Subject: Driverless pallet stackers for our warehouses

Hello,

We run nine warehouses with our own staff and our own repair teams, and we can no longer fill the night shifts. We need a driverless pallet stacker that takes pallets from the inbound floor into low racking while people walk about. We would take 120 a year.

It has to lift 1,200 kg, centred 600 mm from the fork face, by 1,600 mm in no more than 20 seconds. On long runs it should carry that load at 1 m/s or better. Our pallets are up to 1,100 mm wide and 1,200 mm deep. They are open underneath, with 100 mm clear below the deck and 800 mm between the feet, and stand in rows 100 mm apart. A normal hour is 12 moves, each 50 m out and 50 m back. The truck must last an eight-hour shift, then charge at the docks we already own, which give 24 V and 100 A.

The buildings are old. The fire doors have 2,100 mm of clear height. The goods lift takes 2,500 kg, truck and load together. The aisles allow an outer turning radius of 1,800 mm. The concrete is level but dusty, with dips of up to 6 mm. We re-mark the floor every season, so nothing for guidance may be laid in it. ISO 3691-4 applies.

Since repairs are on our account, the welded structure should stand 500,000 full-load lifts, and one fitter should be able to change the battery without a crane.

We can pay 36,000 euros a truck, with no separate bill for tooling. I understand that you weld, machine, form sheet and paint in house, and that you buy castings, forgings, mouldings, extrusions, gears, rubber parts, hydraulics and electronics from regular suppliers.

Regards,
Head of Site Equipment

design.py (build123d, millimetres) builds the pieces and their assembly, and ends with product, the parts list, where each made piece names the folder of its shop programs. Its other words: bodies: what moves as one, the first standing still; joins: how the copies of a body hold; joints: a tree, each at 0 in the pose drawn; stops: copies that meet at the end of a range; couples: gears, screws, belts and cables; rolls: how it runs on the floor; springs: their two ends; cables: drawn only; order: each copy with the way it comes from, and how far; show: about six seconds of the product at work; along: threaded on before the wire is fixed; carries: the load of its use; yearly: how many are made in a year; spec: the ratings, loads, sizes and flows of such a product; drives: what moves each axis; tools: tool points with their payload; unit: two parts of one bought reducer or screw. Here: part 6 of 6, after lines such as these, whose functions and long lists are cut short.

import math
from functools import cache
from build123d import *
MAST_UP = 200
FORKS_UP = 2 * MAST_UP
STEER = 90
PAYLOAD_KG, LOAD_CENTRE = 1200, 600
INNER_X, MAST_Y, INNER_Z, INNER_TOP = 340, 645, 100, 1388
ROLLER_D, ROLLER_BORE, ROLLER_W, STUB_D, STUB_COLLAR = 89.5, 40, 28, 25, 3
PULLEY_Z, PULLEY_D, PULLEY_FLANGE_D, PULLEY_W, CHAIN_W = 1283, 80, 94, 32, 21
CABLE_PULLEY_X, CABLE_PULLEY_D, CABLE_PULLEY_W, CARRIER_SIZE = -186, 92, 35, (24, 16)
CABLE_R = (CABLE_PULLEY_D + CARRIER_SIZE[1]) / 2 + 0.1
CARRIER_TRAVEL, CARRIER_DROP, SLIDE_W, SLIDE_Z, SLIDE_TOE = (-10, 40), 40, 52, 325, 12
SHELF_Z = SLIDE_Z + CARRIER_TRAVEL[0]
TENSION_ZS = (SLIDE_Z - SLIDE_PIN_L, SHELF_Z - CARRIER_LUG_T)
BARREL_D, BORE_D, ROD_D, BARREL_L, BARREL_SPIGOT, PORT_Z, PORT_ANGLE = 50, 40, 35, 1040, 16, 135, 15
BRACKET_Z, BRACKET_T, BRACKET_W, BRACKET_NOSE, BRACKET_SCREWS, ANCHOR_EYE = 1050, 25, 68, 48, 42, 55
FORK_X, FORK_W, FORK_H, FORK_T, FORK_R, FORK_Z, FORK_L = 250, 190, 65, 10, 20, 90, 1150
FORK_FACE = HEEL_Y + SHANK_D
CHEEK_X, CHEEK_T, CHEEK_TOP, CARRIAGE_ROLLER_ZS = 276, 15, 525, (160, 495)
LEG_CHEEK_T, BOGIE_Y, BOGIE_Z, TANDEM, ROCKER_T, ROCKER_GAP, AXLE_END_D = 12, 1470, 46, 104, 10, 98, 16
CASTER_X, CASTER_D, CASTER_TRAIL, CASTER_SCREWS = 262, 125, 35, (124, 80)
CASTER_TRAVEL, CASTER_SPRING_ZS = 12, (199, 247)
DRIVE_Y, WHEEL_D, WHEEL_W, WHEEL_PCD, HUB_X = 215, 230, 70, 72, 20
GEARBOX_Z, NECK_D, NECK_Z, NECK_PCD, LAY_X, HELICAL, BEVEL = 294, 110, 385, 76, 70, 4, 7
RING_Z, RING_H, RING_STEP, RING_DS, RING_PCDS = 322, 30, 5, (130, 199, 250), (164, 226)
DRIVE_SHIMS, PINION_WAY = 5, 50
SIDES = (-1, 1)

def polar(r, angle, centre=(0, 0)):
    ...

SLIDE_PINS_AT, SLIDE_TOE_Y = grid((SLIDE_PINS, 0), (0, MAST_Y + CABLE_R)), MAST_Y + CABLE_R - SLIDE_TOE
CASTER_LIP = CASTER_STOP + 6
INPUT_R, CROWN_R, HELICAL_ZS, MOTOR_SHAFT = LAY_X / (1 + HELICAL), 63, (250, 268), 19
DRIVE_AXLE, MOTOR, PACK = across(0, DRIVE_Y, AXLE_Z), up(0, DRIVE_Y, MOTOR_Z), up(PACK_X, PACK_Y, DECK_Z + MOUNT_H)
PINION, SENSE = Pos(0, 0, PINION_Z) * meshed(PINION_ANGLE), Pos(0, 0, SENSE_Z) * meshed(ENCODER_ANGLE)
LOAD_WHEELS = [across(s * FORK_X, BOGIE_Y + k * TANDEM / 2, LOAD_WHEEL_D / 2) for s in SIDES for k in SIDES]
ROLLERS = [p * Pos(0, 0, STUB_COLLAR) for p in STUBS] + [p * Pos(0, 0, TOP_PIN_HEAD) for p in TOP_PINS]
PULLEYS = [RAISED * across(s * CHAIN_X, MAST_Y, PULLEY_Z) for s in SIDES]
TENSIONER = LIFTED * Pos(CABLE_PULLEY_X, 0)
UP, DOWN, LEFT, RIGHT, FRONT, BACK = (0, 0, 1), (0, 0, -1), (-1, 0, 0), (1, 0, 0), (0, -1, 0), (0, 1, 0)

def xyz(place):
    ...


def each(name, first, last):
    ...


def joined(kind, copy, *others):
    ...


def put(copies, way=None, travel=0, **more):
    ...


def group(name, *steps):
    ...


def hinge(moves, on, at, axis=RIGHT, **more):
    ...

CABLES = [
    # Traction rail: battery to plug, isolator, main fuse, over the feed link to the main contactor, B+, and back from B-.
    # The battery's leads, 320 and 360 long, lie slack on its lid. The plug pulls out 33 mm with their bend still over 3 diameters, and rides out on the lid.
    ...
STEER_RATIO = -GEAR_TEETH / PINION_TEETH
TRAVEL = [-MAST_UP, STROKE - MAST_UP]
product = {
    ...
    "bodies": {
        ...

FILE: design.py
        "roller 7": ["Top roller-1"],
        "roller 8": ["Top roller-2"],
        "left pulley": ["Chain pulley-1", "Pulley bearing outer-1"],
        "right pulley": ["Chain pulley-2", "Pulley bearing outer-2"],
        "cable pulley": ["Cable pulley-1"],
    },
    # Welds are MAG fillets, stitched on the skirt and fork conduits, and left as an unbroken bead along each hood; the guide strips are welded through and dressed flush.
    # Glue is elastic: polyurethane on steel, acrylic foam tape on plastics.
    # Every screw and plain nut in a metal thread is set with medium thread locker, but for the electric terminals; each chain anchor is jammed between its two nuts.
    "joins": [
        *joined("weld", "Leg-1", "Bulkhead-1", "Cross wall-1", "Sill-1", "Leg cheek-1", "Leg cheek-2"),
        *joined("weld", "Leg-2", "Bulkhead-1", "Cross wall-1", "Sill-1", "Leg cheek-3", "Leg cheek-4"),
        *joined("weld", "Bulkhead-1", "Sill-1", "Left outer rail-1", "Right outer rail-1", "Deck-1", "Skirt-1", "Roof-1", "Isolator plate-1"),
        *joined("weld", "Isolator plate-1", "Upright-6"),
        *joined("weld", "Sill-1", "Left outer rail-1", "Right outer rail-1"),
        *joined("weld", "Cross wall-1", "Deck-1"),
        *joined("weld", "Skirt-1", "Deck-1", "Cross wall-1", "Left hood-1", "Right hood-1"),
        *joined("weld", "Deck-1", "Bearer-1", "Bearer-2", "Battery tray-1", "Upright-1", "Upright-2", "Upright-3", "Upright-4", "Upright-5", "Upright-6"),
        *joined("weld", "Roof-1", "Upright-1", "Upright-2", "Upright-3", "Upright-4", "Upright-5", "Upright-6"),
        *joined("weld", "Left rail head-1", "Left outer rail-1", "Loop-1"),
        *joined("weld", "Right rail head-1", "Right outer rail-1", "Loop-2"),
        *joined("weld", "Lifting eye-1", "Left outer rail-1"),
        *joined("weld", "Lifting eye-2", "Right outer rail-1"),
        *joined("weld", "Bumper carrier-1", "Bumper-1", "Bumper lug-1", "Bumper lug-2", "Bumper lug-3", "Bumper lug-4"),
        *joined("weld", "Left inner rail-1", "Guide strip-1", "Mast head-1", "Lower tie-1", "Roller stub-1"),
        *joined("weld", "Right inner rail-1", "Guide strip-2", "Mast head-1", "Lower tie-1", "Roller stub-2"),
        *joined("weld", "Yoke cheek-1", "Yoke cap-1", "Yoke foot-1"),
        *joined("weld", "Yoke cheek-2", "Yoke cap-1", "Yoke foot-1"),
        *joined("weld", "Yoke cheek-3", "Yoke cap-2", "Yoke foot-2"),
        *joined("weld", "Yoke cheek-4", "Yoke cap-2", "Yoke foot-2"),
        *joined("weld", "Carriage cheek-1", "Lower bar-1", "Upper bar-1", "Roller stub-3", "Roller stub-4"),
        *joined("weld", "Carriage cheek-2", "Lower bar-1", "Upper bar-1", "Roller stub-5", "Roller stub-6"),
        *joined("weld", "Lower bar-1", "Anchor block-1", "Anchor block-2", "Carrier lug-1", "Fork-1", "Fork-2", *each("Fork doubler", 1, 4), *each("Fork gusset", 1, 4), *each("Heel plate", 1, 4)),
        *joined("weld", "Upper bar-1", *each("Heel plate", 1, 4)),
        *joined("weld", "Shank-1", "Fork-1"),
        *joined("weld", "Shank-2", "Fork-2"),
        *joined("weld", "Heel plate-1", "Fork-1", "Shank-1"),
        *joined("weld", "Heel plate-2", "Fork-1", "Shank-1"),
        *joined("weld", "Heel plate-3", "Fork-2", "Shank-2"),
        *joined("weld", "Heel plate-4", "Fork-2", "Shank-2"),
        *joined("weld", "Fork-1", "Fork nose-1", "Fork conduit-1", "Fork doubler-1", "Fork doubler-2", "Fork gusset-1", "Fork gusset-2"),
        *joined("weld", "Fork-2", "Fork nose-2", "Fork conduit-2", "Fork doubler-3", "Fork doubler-4", "Fork gusset-3", "Fork gusset-4"),
        *[[f"Fork gusset-{k}", f"Fork doubler-{k}", "weld"] for k in range(1, 5)],
        *joined("weld", "Post-1", "Post foot-1"),
        *joined("weld", "Post cap-1", "Cap tab-1", "Cap tab-2"),
        *joined("press", "Axle-1", "Rocker-1", "Rocker-2"),
        *joined("press", "Axle-2", "Rocker-1", "Rocker-2"),
        *joined("press", "Axle-3", "Rocker-3", "Rocker-4"),
        *joined("press", "Axle-4", "Rocker-3", "Rocker-4"),
        *joined("press", "Load wheel-1", "Wheel bearing outer-1", "Wheel bearing outer-2"),
        *joined("press", "Load wheel-2", "Wheel bearing outer-3", "Wheel bearing outer-4"),
        *joined("press", "Load wheel-3", "Wheel bearing outer-5", "Wheel bearing outer-6"),
        *joined("press", "Load wheel-4", "Wheel bearing outer-7", "Wheel bearing outer-8"),
        *joined("press", "Chain pulley-1", "Pulley bearing outer-1"),
        *joined("press", "Chain pulley-2", "Pulley bearing outer-2"),
        *joined("press", "Roller stub-1", "Mast roller inner-1", "Thrust plug-1"),
        *joined("press", "Roller stub-2", "Mast roller inner-2", "Thrust plug-2"),
        *joined("press", "Roller stub-3", "Mast roller inner-3", "Thrust plug-3"),
        *joined("press", "Roller stub-4", "Mast roller inner-4", "Thrust plug-4"),
        *joined("press", "Roller stub-5", "Mast roller inner-5", "Thrust plug-5"),
        *joined("press", "Roller stub-6", "Mast roller inner-6", "Thrust plug-6"),
        *joined("press", "Top pin-1", "Top roller inner-1", "Thrust plug-7"),
        *joined("press", "Top pin-2", "Top roller inner-2", "Thrust plug-8"),
        *joined("press", "Rocker-1", "Rocker bush-1"),
        *joined("press", "Rocker-2", "Rocker bush-2"),
        *joined("press", "Rocker-3", "Rocker bush-3"),
        *joined("press", "Rocker-4", "Rocker bush-4"),
        *joined("clamp", "U-bolt-1", "Barrel-1"),
        *joined("clamp", "U-bolt-2", "Barrel-2"),
        *joined("snap", "Mounting rail-1", "Safety controller-1", "Network switch-1", "Radio-1", "Converter-1"),
        *joined("snap", "Grommet-1", "Post-1"),
        *joined("snap", "Grommet-2", "Post-1"),
        *joined("snap", "Hose grommet-1", "Bulkhead-1"),
        *joined("snap", "Edge grommet-1", "Skirt-1"),
        *joined("snap", "Deck grommet-1", "Deck-1"),
        *joined("snap", "Corner grommet-1", "Deck-1"),
        *joined("snap", "Corner grommet-2", "Deck-1"),
        *joined("snap", "Post grommet-1", "Post foot-1"),
        *joined("snap", "Cable bracket-1", "Phase bushing-1", "Phase bushing-2", "Phase bushing-3", "Signal bushing-1", "Signal bushing-2"),
        *joined("snap", "Cap grommet-1", "Post cap-1"),
        *joined("snap", "Bulkhead grommet-1", "Bulkhead-1"),
        *joined("snap", "Bulkhead grommet-2", "Bulkhead-1"),
        *joined("snap", "Scanner grommet-1", "Left recess-1"),
        *joined("snap", "Scanner grommet-2", "Right recess-1"),
        *joined("stake", "Upright nut-1", "Upright-1"),
        *joined("stake", "Upright nut-2", "Upright-1"),
        *joined("stake", "Upright nut-3", "Upright-1"),
        *joined("stake", "Upright nut-4", "Upright-2"),
        *joined("stake", "Upright nut-5", "Upright-2"),
        *joined("stake", "Upright nut-6", "Upright-2"),
        *joined("stake", "Upright nut-7", "Upright-3"),
        *joined("stake", "Upright nut-8", "Upright-3"),
        *joined("stake", "Upright nut-9", "Upright-3"),
        *joined("stake", "Upright nut-10", "Upright-4"),
        *joined("stake", "Upright nut-11", "Upright-4"),
        *joined("stake", "Upright nut-12", "Upright-4"),
        *joined("stake", "Upright nut-13", "Upright-5"),
        *joined("stake", "Upright nut-14", "Upright-5"),
        *joined("stake", "Upright nut-15", "Upright-5"),
        *joined("stake", "Upright nut-16", "Upright-6"),
        *joined("stake", "Upright nut-17", "Upright-6"),
        *joined("stake", "Upright nut-18", "Upright-6"),
        *joined("stake", "Upright nut-19", "Upright-5"),
        *joined("stake", "Upright nut-20", "Upright-5"),
        *joined("stake", "Upright nut-21", "Upright-6"),
        *joined("stake", "Upright nut-22", "Upright-6"),
        *joined("press", "Recess nut-1", "Left recess-1"),
        *joined("press", "Recess nut-2", "Left recess-1"),
        *joined("press", "Recess nut-3", "Right recess-1"),
        *joined("press", "Recess nut-4", "Right recess-1"),
        *joined("stake", "Computer nut-1", "Control plate-1"),
        *joined("stake", "Computer nut-2", "Control plate-1"),
        *joined("stake", "Computer nut-3", "Control plate-1"),
        *joined("stake", "Computer nut-4", "Control plate-1"),
        *joined("stake", "Mounting rail nut-1", "Control plate-1"),
        *joined("stake", "Mounting rail nut-2", "Control plate-1"),
        *joined("glue", "Corner lens-1", "Skirt-1", "Corner LEDs-1"),
        *joined("glue", "Corner lens-2", "Skirt-1", "Corner LEDs-2"),
        *joined("glue", "Strip lens-1", "Front cover-1", "Strip LEDs-1"),
        *joined("glue", "Nameplate-1", "Front cover-1"),
        *joined("rests", "Pallet-1", "Fork-1", "Fork-2"),
    ],

    "joints": [
        {"name": "steering", "type": "hinge", "on": "frame", "moves": "drive unit", "at": [0, DRIVE_Y, RING_Z + RING_H / 2], "axis": UP, "range": [-STEER, STEER]},
        {"name": "traction", "type": "hinge", "on": "drive unit", "moves": "drive wheel", "at": xyz(DRIVE_AXLE), "axis": RIGHT},
        {"name": "mast", "type": "slide", "on": "frame", "moves": "inner mast", "at": [0, MAST_Y, BRACKET_Z], "axis": UP, "range": TRAVEL},
        {"name": "forks", "type": "slide", "on": "inner mast", "moves": "carriage", "at": [0, MAST_Y, FORKS_UP + sum(CARRIAGE_ROLLER_ZS) / 2], "axis": UP, "range": TRAVEL},
        hinge("layshaft", "drive unit", [LAY_X, DRIVE_Y, HELICAL_ZS[0]], UP),
        hinge("traction rotor", "drive unit", xyz(MOTOR), UP),
        hinge("pinion", "frame", xyz(PINION), UP),
        hinge("encoder pinion", "frame", xyz(SENSE), UP),
        hinge("left pulley", "inner mast", xyz(PULLEYS[0])),
        hinge("right pulley", "inner mast", xyz(PULLEYS[1])),
        hinge("cable pulley", "inner mast", [CABLE_PULLEY_X, MAST_Y, PULLEY_Z + MAST_UP]),
        # The cable carrier's pull holds it up against its springs
        {"name": "carrier slide", "type": "slide", "on": "carriage", "moves": "carrier slide", "at": xyz(TENSIONER * Pos(0, MAST_Y + CABLE_R, SHELF_Z)), "axis": UP, "range": CARRIER_TRAVEL},
        *[hinge(f"roller {k + 1}", on, xyz(p * Pos(0, 0, ROLLER_W / 2))) for k, (p, on) in enumerate(zip(ROLLERS, ["inner mast"] * 2 + ["carriage"] * 4 + ["frame"] * 2))],
        *[joint for s, hand in zip(SIDES, ("left", "right")) for joint in (
            hinge(f"{hand} bogie", "frame", [s * FORK_X, BOGIE_Y, BOGIE_Z], range=[-3, 3], holds_by="load"),  # only the floor tilts it and ends its swing, so that both wheels bear; it has no stop
            {"name": f"{hand} caster slide", "type": "slide", "on": "frame", "moves": f"{hand} caster slide", "at": [s * CASTER_X, DRIVE_Y, CASTER_LIP], "axis": UP, "range": [0, CASTER_TRAVEL]},
            hinge(f"{hand} caster", f"{hand} caster slide", [s * CASTER_X, DRIVE_Y, CASTER_LIP], UP),
            hinge(f"{hand} caster wheel", f"{hand} caster", [s * CASTER_X, DRIVE_Y + CASTER_TRAIL, CASTER_D / 2]))],
        *[hinge(f"load wheel {k + 1}", "left bogie" if k < 2 else "right bogie", xyz(p)) for k, p in enumerate(LOAD_WHEELS)],
    ],
    "stops": [
        {"joint": "mast", "at": TRAVEL[0], "between": ["Piston rod-1", "Barrel-1"]},
        {"joint": "mast", "at": TRAVEL[1], "between": ["Piston rod-1", "Barrel-1"]},
        *[{"joint": f"{hand} caster slide", "at": end, "between": [f"Caster slide-{k}", f"Caster head-{k}"]} for k, hand in ((1, "left"), (2, "right")) for end in (0, CASTER_TRAVEL)],
        *[{"joint": "carrier slide", "at": end, "between": ["Carrier slide-1", other]} for end, other in zip(CARRIER_TRAVEL, ("Carrier lug-1", "Upper bar-1"))],
    ],
    # The castors give way by 12 mm: 1 for the tyre's squash, 2 for its wear until a drive shim comes out, 1 for the setting and 8 for a dip in the floor.
    # All that way the drive wheel keeps 4.1 kN of its 5.1 on the floor
    "springs": [{"copy": f"Caster spring-{k}", "from": [f"{hand} caster slide", [s * CASTER_X, DRIVE_Y, CASTER_SPRING_ZS[0]]], "to": ["frame", [s * CASTER_X, DRIVE_Y, CASTER_SPRING_ZS[1]]]} for k, s, hand in ((1, -1, "left"), (2, 1, "right"))]
    + [{"copy": f"Carrier spring-{k}", "from": ["carrier slide", xyz(TENSIONER * Pos(*p, TENSION_ZS[0]))], "to": ["carriage", xyz(TENSIONER * Pos(*p, TENSION_ZS[1]))]} for k, p in enumerate(SLIDE_PINS_AT, 1)],
    "couples": [
        {"follows": "forks", "drive": "mast", "ratio": 1, "cable": True},  # two leaf chains, by which the forks rise twice as far as the rods
        {"follows": "pinion", "drive": "steering", "ratio": STEER_RATIO, "between": ["Pinion-1", "Steering gear-1"]},
        {"follows": "encoder pinion", "drive": "steering", "ratio": STEER_RATIO, "between": ["Encoder pinion-1", "Steering gear-1"]},
        {"follows": "layshaft", "drive": "traction", "ratio": BEVEL, "between": ["Layshaft-1", "Output shaft-1"], "unit": True},
        {"follows": "traction rotor", "drive": "layshaft", "ratio": -HELICAL, "between": ["Input pinion-1", "Layshaft-1"], "unit": True},
    ],
    "rolls": {"along": BACK, "driven_by": "traction", "wheels": [["traction", "Drive tyre-1"], ["left caster wheel", "Caster wheel-1"], ["right caster wheel", "Caster wheel-2"], *[[f"load wheel {k}", f"Load wheel-{k}"] for k in range(1, 5)]]},
    "drives": [
        # 5.1 N m x 28 x 0.93; 2800 rpm gives 1.2 m/s
        {"joint": "traction", "by": ["Traction stator-1", "Traction rotor-1"], "rated": 133, "peak": 400, "speed": 600, "brake": True},
        # 1.27 N m x 40 x 5 x 0.85
        {"joint": "steering", "by": ["Steering motor-1", "Steering shaft-1"], "rated": 215, "peak": 430, "speed": 90},
        # Two sealed 40 mm pistons at 12.5 MPa, and at the relief valve's 14 MPa. Its "brake" is the load-holding valve
        {"joint": "mast", "by": ["Barrel-1", "Piston rod-1"], "rated": 31400, "peak": 35100, "speed": 55, "brake": True},
    ],
    # The rated load puts 10.8 MPa on the pistons, 6.5 kN on each chain, 11.7 kN on each top roller and 85 MPa on the legs (S355).
    # The worst weld toe at the forks' heels sees 118 MPa a lift, which gives 1.2 million lifts of the rated load (hot-spot class FAT 100).
    # Sideways the truck tips at 25 degrees empty and 19 laden; at full lift, which is for level floors only, at 7.
    "tools": [{"on": "Fork-1", "at": [0, FORK_FACE + LOAD_CENTRE, FORK_Z + FORKS_UP], "payload_kg": PAYLOAD_KG}],
    "carries": [{"on": ["Fork-1", "Fork-2"], "newtons": round(PAYLOAD_KG * 9.81)}],
    "cables": CABLES,
    "order": [
        # Chassis weldment
        put(["Bulkhead-1"]),
        put(["Leg-1", "Leg-2"], BACK, 300),
        put(["Cross wall-1"], UP, 100),
        put(["Sill-1"], UP, 50),
        put(["Leg cheek-1", "Leg cheek-3"], LEFT, 40),
        put(["Leg cheek-2", "Leg cheek-4"], RIGHT, 40),
        put(["Left outer rail-1"], BACK, 150),
        put(["Right outer rail-1"], BACK, 150),
        put(["Left rail head-1", "Right rail head-1"], UP, 30),
        put(["Lifting eye-1"], LEFT, 30),
        put(["Lifting eye-2"], RIGHT, 30),
        put(["Deck-1"], UP, 50),
        put(["Skirt-1"], FRONT, 600),
        put(["Left hood-1"], FRONT, 200),
        put(["Right hood-1"], FRONT, 200),
        put(["Bearer-1", "Bearer-2"], UP, 30),
        put(["Battery tray-1"], UP, 30),
        put(each("Upright", 1, 6), UP, 30),
        put(["Roof-1"], UP, 50),
        put(["Isolator plate-1"], RIGHT, 30),
        put(["Loop-1"], LEFT, 40),
        put(["Loop-2"], RIGHT, 40),
        # Bumper and running gear
        put(["Battery runner-1", "Battery runner-2"], UP, 40),
        put(each("Runner screw", 1, 6), UP, 25),
        put(each("Upright nut", 1, 6), FRONT, 20),
        put([*each("Upright nut", 7, 12), *each("Upright nut", 19, 22)], LEFT, 20),
        put(each("Upright nut", 13, 18), RIGHT, 20),
        group("left recess",
            put(["Left recess-1"]),
            put(["Recess nut-1"], BACK, 20),
            put(["Recess nut-2"], RIGHT, 20)),
        group("right recess",
            put(["Right recess-1"]),
            put(["Recess nut-3"], BACK, 20),
            put(["Recess nut-4"], LEFT, 20)),
        put(["@left recess"], path=[(0, 30, 0), (0, 0, -160)]),
        put(["@right recess"], path=[(0, 30, 0), (0, 0, -160)]),
        put(["Recess screw-1", "Recess screw-3"], FRONT, 25),
        put(["Recess screw-2"], LEFT, 25),
        put(["Recess screw-4"], RIGHT, 25),
        put(["Scanner grommet-1"], (-0.7662, -0.6426, 0), 70),
        put(["Scanner grommet-2"], (0.7662, -0.6426, 0), 70),
        group("bumper",
            put(["Bumper carrier-1"]),
            put(["Bumper-1"], DOWN, 40),
            put(each("Bumper lug", 1, 4), DOWN, 40),
            put(["Safety edge-1", "Edge rail-1"], UP, 50),
            put(each("Edge screw", 1, 4), BACK, 15),
            put(["Edge screw-5"], (0.9397, -0.342, 0), 15),
            put(["Edge screw-6"], (-0.9397, -0.342, 0), 15)),
        put(["Edge grommet-1"], FRONT, 15),
        put(["@bumper"], FRONT, 320),
        put(["Bumper screw-1", "Bumper screw-2"], BACK, 30),
        put(["Bumper screw-3"], RIGHT, 30),
        put(["Bumper screw-4"], LEFT, 30),
        group("left bogie",
            group("wheel 1",
                put(["Load wheel-1"]),
                put(["Wheel bearing inner-1", "Wheel bearing outer-1"], LEFT, 30),
                put(["Wheel bearing inner-2", "Wheel bearing outer-2"], RIGHT, 30),
                put(["Axle-1"], RIGHT, 130),
                put(["Wheel spacer-1"], LEFT, 30),
                put(["Wheel spacer-2"], RIGHT, 30)),
            group("wheel 2",
                put(["Load wheel-2"]),
                put(["Wheel bearing inner-3", "Wheel bearing outer-3"], LEFT, 30),
                put(["Wheel bearing inner-4", "Wheel bearing outer-4"], RIGHT, 30),
                put(["Axle-2"], RIGHT, 130),
                put(["Wheel spacer-3"], LEFT, 30),
                put(["Wheel spacer-4"], RIGHT, 30)),
            put(["Rocker-1"]),
            put(["Rocker bush-1"], LEFT, 20),
            put(["@wheel 1"], RIGHT, 30),
            put(["@wheel 2"], RIGHT, 30),
            put(["Rocker-2"], RIGHT, 30),
            put(["Rocker bush-2"], RIGHT, 20)),
        put(["@left bogie"], UP, 90),
        group("right bogie",
            group("wheel 3",
                put(["Load wheel-3"]),
                put(["Wheel bearing inner-5", "Wheel bearing outer-5"], LEFT, 30),
                put(["Wheel bearing inner-6", "Wheel bearing outer-6"], RIGHT, 30),
                put(["Axle-3"], RIGHT, 130),
                put(["Wheel spacer-5"], LEFT, 30),
                put(["Wheel spacer-6"], RIGHT, 30)),
            group("wheel 4",
                put(["Load wheel-4"]),
                put(["Wheel bearing inner-7", "Wheel bearing outer-7"], LEFT, 30),
                put(["Wheel bearing inner-8", "Wheel bearing outer-8"], RIGHT, 30),
                put(["Axle-4"], RIGHT, 130),
                put(["Wheel spacer-7"], LEFT, 30),
                put(["Wheel spacer-8"], RIGHT, 30)),
            put(["Rocker-3"]),
            put(["Rocker bush-3"], LEFT, 20),
            put(["@wheel 3"], RIGHT, 30),
            put(["@wheel 4"], RIGHT, 30),
            put(["Rocker-4"], RIGHT, 30),
            put(["Rocker bush-4"], RIGHT, 20)),
        put(["@right bogie"], UP, 90),
        group("left bogie pin",
            put(["Bogie pin-1"]),
            put(["Pin shim-1"], RIGHT, 160)),
        group("right bogie pin",
            put(["Bogie pin-2"]),
            put(["Pin shim-2"], LEFT, 160)),
        put(["@left bogie pin"], LEFT, 170),
        put(["@right bogie pin"], RIGHT, 170),
        put(["Bogie circlip-1"], RIGHT, 15),
        put(["Bogie circlip-2"], LEFT, 15),
        put(["Caster head-1", "Caster slide-1", "Caster spring-1", "Caster fork-1", "Caster wheel-1"], DOWN, 260),
        put(["Caster head-2", "Caster slide-2", "Caster spring-2", "Caster fork-2", "Caster wheel-2"], DOWN, 260),
        put(each("Caster screw", 1, 8), DOWN, 40),
        put(["Sounder-1"], DOWN, 240),
        put(["Sounder screw-1", "Sounder screw-2"], DOWN, 30),
        put(["Bulkhead grommet-1"], path=[(0, -25, 0), (0, 0, -130)]),
        put(["Bulkhead grommet-2"], FRONT, 25),
        put(["Hose grommet-1"], BACK, 25),
        put(["Deck grommet-1"], UP, 30),
        put(["Corner grommet-1", "Corner grommet-2"], UP, 30),
        put(["End switch-1"], path=[(0, -45, 0), (-130, 0, 0)]),
        put(["End switch-2"], path=[(0, -30, 0), (120, 0, 0)]),
        put(["Charging contact-1"], LEFT, 30),
        put(["Charging contact screw-1", "Charging contact screw-2"], LEFT, 25),
        # Heat spreader and control gear
        put(["Heat spreader-1"], LEFT, 40),
        put(each("Spreader screw", 1, 4), LEFT, 30),
        put(["Traction controller-1"], LEFT, 30),
        put(["Steering controller-1"], LEFT, 30),
        put(each("Controller screw", 1, 8), LEFT, 30),
        group("cable bracket",
            put(["Cable bracket-1"]),
            put([*each("Phase bushing", 1, 3), "Signal bushing-1", "Signal bushing-2"], UP, 15)),
        put(["@cable bracket"], LEFT, 30),
        put(["Cable bracket screw-1", "Cable bracket screw-2"], LEFT, 25),
        group("control plate",
            put(["Control plate-1"]),
            put([*each("Computer nut", 1, 4), "Mounting rail nut-1", "Mounting rail nut-2"], FRONT, 20),
            put(["Computer-1"], FRONT, 30),
            put(each("Computer screw", 1, 4), FRONT, 20),
            put(["Mounting rail-1"], FRONT, 20),
            put(["Mounting rail screw-1", "Mounting rail screw-2"], FRONT, 20),
            put(["Safety controller-1", "Network switch-1", "Radio-1", "Converter-1"], FRONT, 30),
            put(each("Standoff", 1, 4), FRONT, 20),
            put(["Interface board-1"], FRONT, 20),
            put(each("Board screw", 1, 4), FRONT, 20)),
        put(["@control plate"], FRONT, 600),
        put(each("Control plate screw", 1, 4), FRONT, 25),
        put(["Control fuse-1"], path=[(0, -10, 0), (0, 0, -100), (200, 0, 0)]),
        put(["Fuse holder screw-1", "Fuse holder screw-2"], path=[(0, -65, 0), (0, 0, -100), (200, 0, 0)]),
        put(["Steering fuse-1", "Pump fuse-1", "Charging fuse-1"], path=[(0, -10, 0), (200, 0, 0)]),
        put(each("Fuse holder screw", 3, 8), path=[(0, -65, 0), (200, 0, 0)]),
        put(["Main fuse-1"], path=[(0, -55, 0), (100, 0, 0)]),
        put(["Fuse screw-1", "Fuse screw-2"], path=[(0, -65, 0), (100, 0, 0)]),
        put(["Negative bus-1"], FRONT, 60),
        put(["Fuse screw-3", "Fuse screw-4"], FRONT, 30),
        put(["Battery socket-1", "Battery plug-1"], FRONT, 60),
        put(["Battery socket screw-1", "Battery socket screw-2"], FRONT, 55),
        put(["Contactor-1"], path=[(0, -10, 0), (-200, 0, 0)]),
        put(["Contactor-2"], path=[(0, -10, 0), (-120, 0, 0)]),
        put(["Contactor-3"], path=[(0, -10, 0), (120, 0, 0)]),
        put(each("Contactor screw", 1, 4), path=[(0, -105, 0), (-200, 0, 0)]),
        put(["Contactor screw-5", "Contactor screw-6"], path=[(0, -105, 0), (200, 0, 0)]),
        put(["Feed link-1", "Branch link-1"], path=[(0, -10, 0), (150, 0, 0)]),
        put([*each("Link screw", 1, 3), *each("Branch screw", 1, 3)], path=[(0, -25, 0), (150, 0, 0)]),
        put(["Isolator-1"], LEFT, 60),
        put(each("Isolator screw", 1, 4), RIGHT, 20),
        # Drive unit
        group("drive",
            put(["Gearbox-1", "Input pinion-1", "Layshaft-1", "Output shaft-1"]),
            put(["Drive hub-1", "Drive tyre-1"], LEFT, 60),
            put(each("Wheel bolt", 1, 5), LEFT, 40),
            put(["Steering gear-1"], UP, 120),
            put(["Slewing outer ring-1", "Slewing inner ring-1"], UP, 90),
            put(each("Inner ring screw", 1, 6), UP, 80),
            put(["Drive plate-1"], UP, 60),
            put(each("Outer ring screw", 1, 8), UP, 40),
            put(["Motor adapter-1"], UP, 30),
            put(each("Adapter screw", 1, 4), UP, 35),
            put(["Traction stator-1", "Traction rotor-1"], UP, 80),
            put(each("Motor screw", 1, 4), UP, 35),
            put(["Brake disc-1", "Brake-1"], UP, 90),
            put(each("Brake screw", 1, 3), UP, 70),
            put(["Traction encoder-1"], UP, 40),
            put(["Traction encoder screw-1", "Traction encoder screw-2"], UP, 20),
            group("steering gearmotor",
                put(["Steering motor-1", "Steering shaft-1"]),
                put(["Key-1"], (0.1736, -0.9848, 0), 20),
                put(["Pinion-1"], DOWN, 40),
                put(["Pinion washer-1"], DOWN, 20),
                put(["Pinion screw-1"], DOWN, 30)),
            put(["@steering gearmotor"], UP, 110),
            put(each("Steering motor screw", 1, 4), UP, 35),
            put(["Steering encoder-1", "Encoder shaft-1"], UP, 100),
            put(each("Steering encoder screw", 1, 4), UP, 25),
            put(["Encoder key-1"], (-0.1736, 0.9848, 0), 10),
            put(["Encoder pinion-1"], DOWN, 40),
            put(["Encoder washer-1"], DOWN, 20),
            put(["Encoder pinion screw-1"], DOWN, 20),
            put(["Steering stop-1", "Steering stop-2"], UP, 30),
            put(["Steering stop screw-1", "Steering stop screw-2"], UP, 50),
            put(["Steering limit-1", "Steering limit-2"], UP, 30),
            put(each("Steering limit screw", 1, 4), UP, 40)),
        *[put(each("Drive shim", 2 * k + 1, 2 * k + 2), UP, 20) for k in range(DRIVE_SHIMS)],
        put(["@drive"], path=[(0, 0, 385), (0, -450, 0)]),
        put(each("Drive plate screw", 1, 6), UP, 60),
        # Mast and carriage
        put(["Height encoder-1"], UP, 40),
        put(["Height encoder screw-1", "Height encoder screw-2"], UP, 25),
        put(["Oil tee-1"], UP, 40),
        put(["Oil tee screw-1", "Oil tee screw-2"], UP, 25),
        put(["Barrel-1", "Piston rod-1"], path=[(0, 0, 15), (0, 100, 0)]),
        put(["Barrel-2", "Piston rod-2"], path=[(0, 0, 15), (0, 100, 0)]),
        put(["Port elbow-1"], (*polar(1, -PORT_ANGLE), 0), 20),
        put(["Port elbow-2"], (*polar(1, 180 + PORT_ANGLE), 0), 20),
        put(["Ball seat-1", "Ball seat-2"], UP, 70),
        group("mast",
            put(["Left inner rail-1"]),
            put(["Mast head-1"], RIGHT, 60),
            put(["Right inner rail-1"], RIGHT, 60),
            put(["Lower tie-1"], FRONT, 30),
            put(["Guide strip-1"], LEFT, 30),
            put(["Guide strip-2"], RIGHT, 30),
            put(["Roller stub-1"], LEFT, 30),
            put(["Roller stub-2"], RIGHT, 30),
            put(["Mast roller inner-1", "Mast roller-1"], LEFT, 40),
            put(["Mast roller inner-2", "Mast roller-2"], RIGHT, 40),
            put(["Thrust plug-1"], LEFT, 20),
            put(["Thrust plug-2"], RIGHT, 20),
            put(["Thrust screw-1"], RIGHT, 45),
            put(["Thrust screw-2"], LEFT, 45),
            group("left yoke",
                put(["Yoke cap-1"]),
                put(["Yoke cheek-1"], DOWN, 30),
                put(["Yoke foot-1"], RIGHT, 30),
                put(["Yoke cheek-2"], RIGHT, 30)),
            group("right yoke",
                put(["Yoke cap-2"]),
                put(["Yoke cheek-3"], DOWN, 30),
                put(["Yoke foot-2"], RIGHT, 30),
                put(["Yoke cheek-4"], RIGHT, 30)),
            put(["@left yoke"], DOWN, 30),
            put(["@right yoke"], DOWN, 30),
            put(each("Yoke screw", 1, 8), DOWN, 40),
            group("carriage",
                put(["Lower bar-1"]),
                put(["Carriage cheek-1", "Carriage cheek-2"], FRONT, 30),
                put(["Upper bar-1"], BACK, 30),
                put(["Anchor block-1", "Anchor block-2"], FRONT, 30),
                put(["Carrier lug-1"], UP, 30),
                put(["Fork-1", "Fork-2"], BACK, 30),
                put(["Fork conduit-1"], path=[(-30, 0, 0), (0, 0, -60)]),
                put(["Fork conduit-2"], path=[(30, 0, 0), (0, 0, -60)]),
                put(["Fork nose-1", "Fork nose-2", *each("Fork doubler", 1, 4)], DOWN, 50),
                put(each("Fork gusset", 1, 4), DOWN, 60),
                put(["Shank-1", "Shank-2"], UP, 70),
                put(["Heel plate-1", "Heel plate-3"], LEFT, 30),
                put(["Heel plate-2", "Heel plate-4"], RIGHT, 30),
                put(["Roller stub-3", "Roller stub-4"], LEFT, 30),
                put(["Roller stub-5", "Roller stub-6"], RIGHT, 30),
                put(["Mast roller inner-3", "Mast roller-3"], LEFT, 40),
                put(["Mast roller inner-4", "Mast roller-4"], LEFT, 40),
                put(["Mast roller inner-5", "Mast roller-5"], RIGHT, 40),
                put(["Mast roller inner-6", "Mast roller-6"], RIGHT, 40),
                put(["Thrust plug-3", "Thrust plug-4"], LEFT, 20),
                put(["Thrust plug-5", "Thrust plug-6"], RIGHT, 20),
                put(["Thrust screw-3", "Thrust screw-4"], RIGHT, 45),
                put(["Thrust screw-5", "Thrust screw-6"], LEFT, 45),
                put(["Tip sensor-1", "Tip sensor-2"], FRONT, 20),
                put(["Pallet switch-1", "Pallet switch-2"], BACK, 40),
                put(each("Pallet switch screw", 1, 4), BACK, 50),
                put(["Junction box-1"], BACK, 30),
                put(["Junction box screw-1", "Junction box screw-2"], BACK, 25),
                put(["Wire eye-1"], FRONT, 25),
                put(["Carrier slide-1"], FRONT, 60),
                *[group(f"tensioner {k}",
                    put([f"Slide screw-{k}"]),
                    put([f"Carrier spring-{k}"], UP, 115)) for k in (1, 2)],
                put(["@tensioner 1"], path=[(0, 0, -30), (0, -60, 0)]),
                put(["@tensioner 2"], path=[(0, 0, -30), (0, -60, 0)]),
                put(["Carrier end-2"], FRONT, 30),
                put(["Carrier end screw-3", "Carrier end screw-4"], FRONT, 20),
                group("anchor 3",
                    put(["Chain anchor-3"]),
                    put(["Anchor locknut-3"], DOWN, 60)),
                group("anchor 4",
                    put(["Chain anchor-4"]),
                    put(["Anchor locknut-4"], DOWN, 60)),
                put(["@anchor 3"], UP, 60),
                put(["@anchor 4"], UP, 60),
                put(["Anchor nut-3", "Anchor nut-4"], DOWN, 30)),
            put(["@carriage"], DOWN, 700)),
        put(["@mast"], UP, 1150),
        put(["Ball seat-3", "Ball seat-4"], path=[(0, 0, 30), (0, 100, 0)]),
        put(["Rod nut-1", "Rod nut-2"], path=[(0, 0, 20), (0, 100, 0)]),
        group("left top roller",
            put(["Top pin-1"]),
            put(["Top roller inner-1", "Top roller-1"], LEFT, 40),
            put(["Thrust plug-7"], RIGHT, 20)),
        group("right top roller",
            put(["Top pin-2"]),
            put(["Top roller inner-2", "Top roller-2"], RIGHT, 40),
            put(["Thrust plug-8"], LEFT, 20)),
        put(["@left top roller"], BACK, 110),
        put(["@right top roller"], BACK, 110),
        put(["Roller shim-1", "Roller shim-2"], UP, 80),
        put(["Top pin screw-1"], LEFT, 45),
        put(["Top pin screw-2"], RIGHT, 45),
        put(["Wear pad-1", "Wear pad-2"], UP, 60),
        put(["Wear pad screw-1", "Wear pad screw-2"], UP, 25),
        group("left pulley",
            put(["Chain pulley-1"]),
            put(["Pulley bearing inner-1", "Pulley bearing outer-1"], RIGHT, 45),
            put(["Pulley spacer-1"], LEFT, 20),
            put(["Pulley spacer-2"], RIGHT, 20)),
        group("right pulley",
            put(["Chain pulley-2"]),
            put(["Pulley bearing inner-2", "Pulley bearing outer-2"], RIGHT, 45),
            put(["Pulley spacer-3"], LEFT, 20),
            put(["Pulley spacer-4"], RIGHT, 20)),
        put(["@left pulley"], BACK, 120),
        put(["@right pulley"], BACK, 120),
        group("long pin",
            put(["Long pin-1"]),
            put(["Pin keeper-1"], UP, 30)),
        put(["@long pin"], RIGHT, 80),
        put(["Keeper screw-1", "Keeper screw-2"], RIGHT, 70),
        put(["Cable pulley-1"], RIGHT, 60),
        put(["Pin shim-3"], RIGHT, 20),
        put(["Pulley circlip-1"], RIGHT, 15),
        group("pulley pin",
            put(["Pulley pin-1"]),
            put(["Pin keeper-2"], UP, 30)),
        put(["@pulley pin"], LEFT, 80),
        put(["Keeper screw-3", "Keeper screw-4"], LEFT, 25),
        group("left anchor",
            put(["Chain anchor-1"]),
            put(["Anchor locknut-1"], DOWN, 60),
            put(["Anchor bracket-1"], DOWN, 60),
            put(["Anchor nut-1"], DOWN, 30)),
        group("right anchor",
            put(["Chain anchor-2"]),
            put(["Anchor locknut-2"], DOWN, 60),
            put(["Anchor bracket-2"], DOWN, 60),
            put(["Anchor nut-2"], DOWN, 30)),
        put(["@left anchor"], path=[(0, 0, 90), (150, 0, 0), (0, 200, 0)]),
        put(["@right anchor"], path=[(0, 0, 90), (-150, 0, 0), (0, 200, 0)]),
        put(["Bracket shim-1"], RIGHT, 80),
        put(["Bracket shim-2"], LEFT, 80),
        put(each("Bracket screw", 1, 4), FRONT, 45),
        put(["U-bolt-1", "U-bolt-2"], BACK, 140),
        put(each("U-bolt nut", 1, 4), FRONT, 20),
        put(["Carrier end-1"], path=[(0, 5, 0), (150, 0, 0), (0, 200, 0)]),
        put(["Carrier end screw-1", "Carrier end screw-2"], BACK, 20),
        put(["Lift chain-1", "Lift chain-2"], in_place="threaded"),
        put(["Cable carrier-1"], in_place="threaded"),
        # Power pack and battery
        put(each("Rubber mount", 1, 4), UP, 30),
        put(["Oil tank-1", "Pump block-1", "Pump motor-1"], path=[(0, 0, 5), (0, 12, 0), (-220, 0, 0)]),
        put(each("Power pack screw", 1, 4), UP, 25),
        put(["Battery-1"], RIGHT, 750),
        put(["Battery screw-1", "Battery screw-2"], FRONT, 25),
        # Scanners and corner lights
        put(["Scanner-1", "Scanner window-1"], (-0.707, -0.707, 0), 90),
        put(["Scanner-2", "Scanner window-2"], (0.707, -0.707, 0), 90),
        put(each("Scanner screw", 1, 4), UP, 20),
        group("left light",
            put(["Corner lens-1"]),
            put(["Corner LEDs-1"], (0.707, 0.707, 0), 20)),
        group("right light",
            put(["Corner lens-2"]),
            put(["Corner LEDs-2"], (-0.707, 0.707, 0), 20)),
        put(["@left light"], (-0.707, -0.707, 0), 60),
        put(["@right light"], (0.707, -0.707, 0), 60),
        # Console and post
        put(each("Pillar", 1, 4), UP, 30),
        put(each("Pillar screw", 1, 4), DOWN, 30),
        group("console",
            put(["Console-1"]),
            put(["Touch screen-1", "Screen glass-1"], (0, -0.682, 0.7314), 50),
            put(["Screen clamp-1"], (0, 0.682, -0.7314), 30),
            put(["Screen clamp screw-1", "Screen clamp screw-2"], (0, 0.682, -0.7314), 20),
            put(["Jack screw-1", "Jack screw-2"], (0, 0.682, -0.7314), 40),
            put(each("Legend plate", 1, 3), (0, -0.682, 0.7314), 15),
            put(["Selector-1", "Key switch-1", "Start button-1", "Data socket-1", "Data socket-2", "Pilot lamp-1"], (0, -0.682, 0.7314), 55),
            put(each("Console ring nut", 1, 6), (0, 0.682, -0.7314), 45)),
        put(["@console"], UP, 150),
        put(each("Console screw", 1, 4), UP, 25),
        group("post",
            put(["Post-1"]),
            put(["Post foot-1"], DOWN, 30),
            put(["Grommet-1"], FRONT, 15),
            put(["Grommet-2"], LEFT, 15),
            group("cap",
                put(["Post cap-1"]),
                put(["Cap tab-1", "Cap tab-2"], DOWN, 20),
                put(["Cap grommet-1"], UP, 15)),
            put(["@cap"], UP, 70),
            put(["Cap screw-1", "Cap screw-2"], LEFT, 15),
            put(["Cap screw-3", "Cap screw-4"], RIGHT, 15),
            group("head",
                put(["Head plate-1"]),
                put(each("Lidar spacer", 1, 4), UP, 20),
                put(each("Spacer screw", 1, 4), DOWN, 25),
                put(["Lidar cradle-1"], UP, 20),
                put(each("Cradle screw", 1, 4), UP, 45),
                put(["Lidar-1", "Lidar base-1"], UP, 50),
                put(["Lidar screw-1", "Lidar screw-2"], LEFT, 20),
                put(["Lidar screw-3", "Lidar screw-4"], RIGHT, 20),
                put(["Lidar guard-1"], UP, 110),
                put(["Guard screw-1", "Guard screw-2"], DOWN, 25),
                put(["Guard nut-1", "Guard nut-2"], path=[(0, 0, 15), (0, -80, 0)])),
            put(["@head"], UP, 30),
            put(each("Head screw", 1, 4), DOWN, 30),
            put(each("Guard nut", 3, 6), path=[(0, 0, 15), (0, 80, 0)]),
            put(["Spot spacer-1"], DOWN, 20),
            put(["Spot bracket-1"], DOWN, 20),
            put(["Spot bracket screw-1"], DOWN, 25),
            put(["Blue spot-1", "Spot lens-1"], FRONT, 60),
            put(["Spot bolt-1"], LEFT, 55),
            put(["Spot nut-1"], RIGHT, 20),
            put(["Camera bracket-1"], FRONT, 30),
            put(["Camera bracket screw-1", "Camera bracket screw-2"], FRONT, 20),
            put(["Camera-1", "Camera lens-1", "Camera case-1"], LEFT, 30),
            put(["Camera case screw-1", "Camera case screw-2"], FRONT, 25),
            put(["Camera screw-1", "Camera screw-2"], RIGHT, 15),
            put(["Stack light-1", "Lower tier-1", "Middle tier-1", "Upper tier-1"], RIGHT, 40),
            put(["Stack light screw-1", "Stack light screw-2"], path=[(18, 0, 0), (0, -60, 0)]),
            put(["Antenna-1"], LEFT, 20),
            put(["Antenna-2"], RIGHT, 20)),
        put(["@post"], UP, 220),
        put(each("Post screw", 1, 4), DOWN, 35),
        put(["Post grommet-1"], DOWN, 30),
        # Covers
        group("front cover",
            put(["Front cover-1"]),
            put(["Strip lens-1"], BACK, 20),
            put(["Strip LEDs-1"], BACK, 20),
            put(["Nameplate-1"], FRONT, 20),
            put(["Round lamp-1", "Stop button-1"], FRONT, 55),
            put(["Cover ring nut-1", "Cover ring nut-2"], BACK, 45)),
        put(["@front cover"], FRONT, 120),
        put(each("Cover screw", 1, 6), FRONT, 25),
        group("left panel",
            put(["Left panel-1"]),
            put(["Stop button-2"], LEFT, 55),
            put(["Cover ring nut-3"], RIGHT, 45)),
        group("right panel",
            put(["Right panel-1"]),
            put(["Stop button-3", "Pendant socket-1"], RIGHT, 55),
            put(["Cover ring nut-4", "Cover ring nut-5"], LEFT, 45)),
        put(["@left panel"], LEFT, 320),
        put(["@right panel"], RIGHT, 320),
        put(each("Panel screw", 1, 6), LEFT, 25),
        put(each("Panel screw", 7, 12), RIGHT, 25),
        put(["Pallet-1"], UP, 100),
    ],
    "show": [
        {"move": {"traction": -200, "mast": -150}, "seconds": 1.4},
        {"move": {"mast": TRAVEL[1]}, "seconds": 2},
        {"move": {"mast": 0}, "seconds": 1.4},
        {"move": {"traction": 0}, "seconds": 1.2},
        {"move": {"steering": STEER}, "seconds": 0.8},
        {"move": {"steering": 0}, "seconds": 0.6},
    ],
    "spec": {"grams": 980000, "size": [980, 2010, 2045], "volts": 24, "watts": 4300, "run_hours": 8},
}
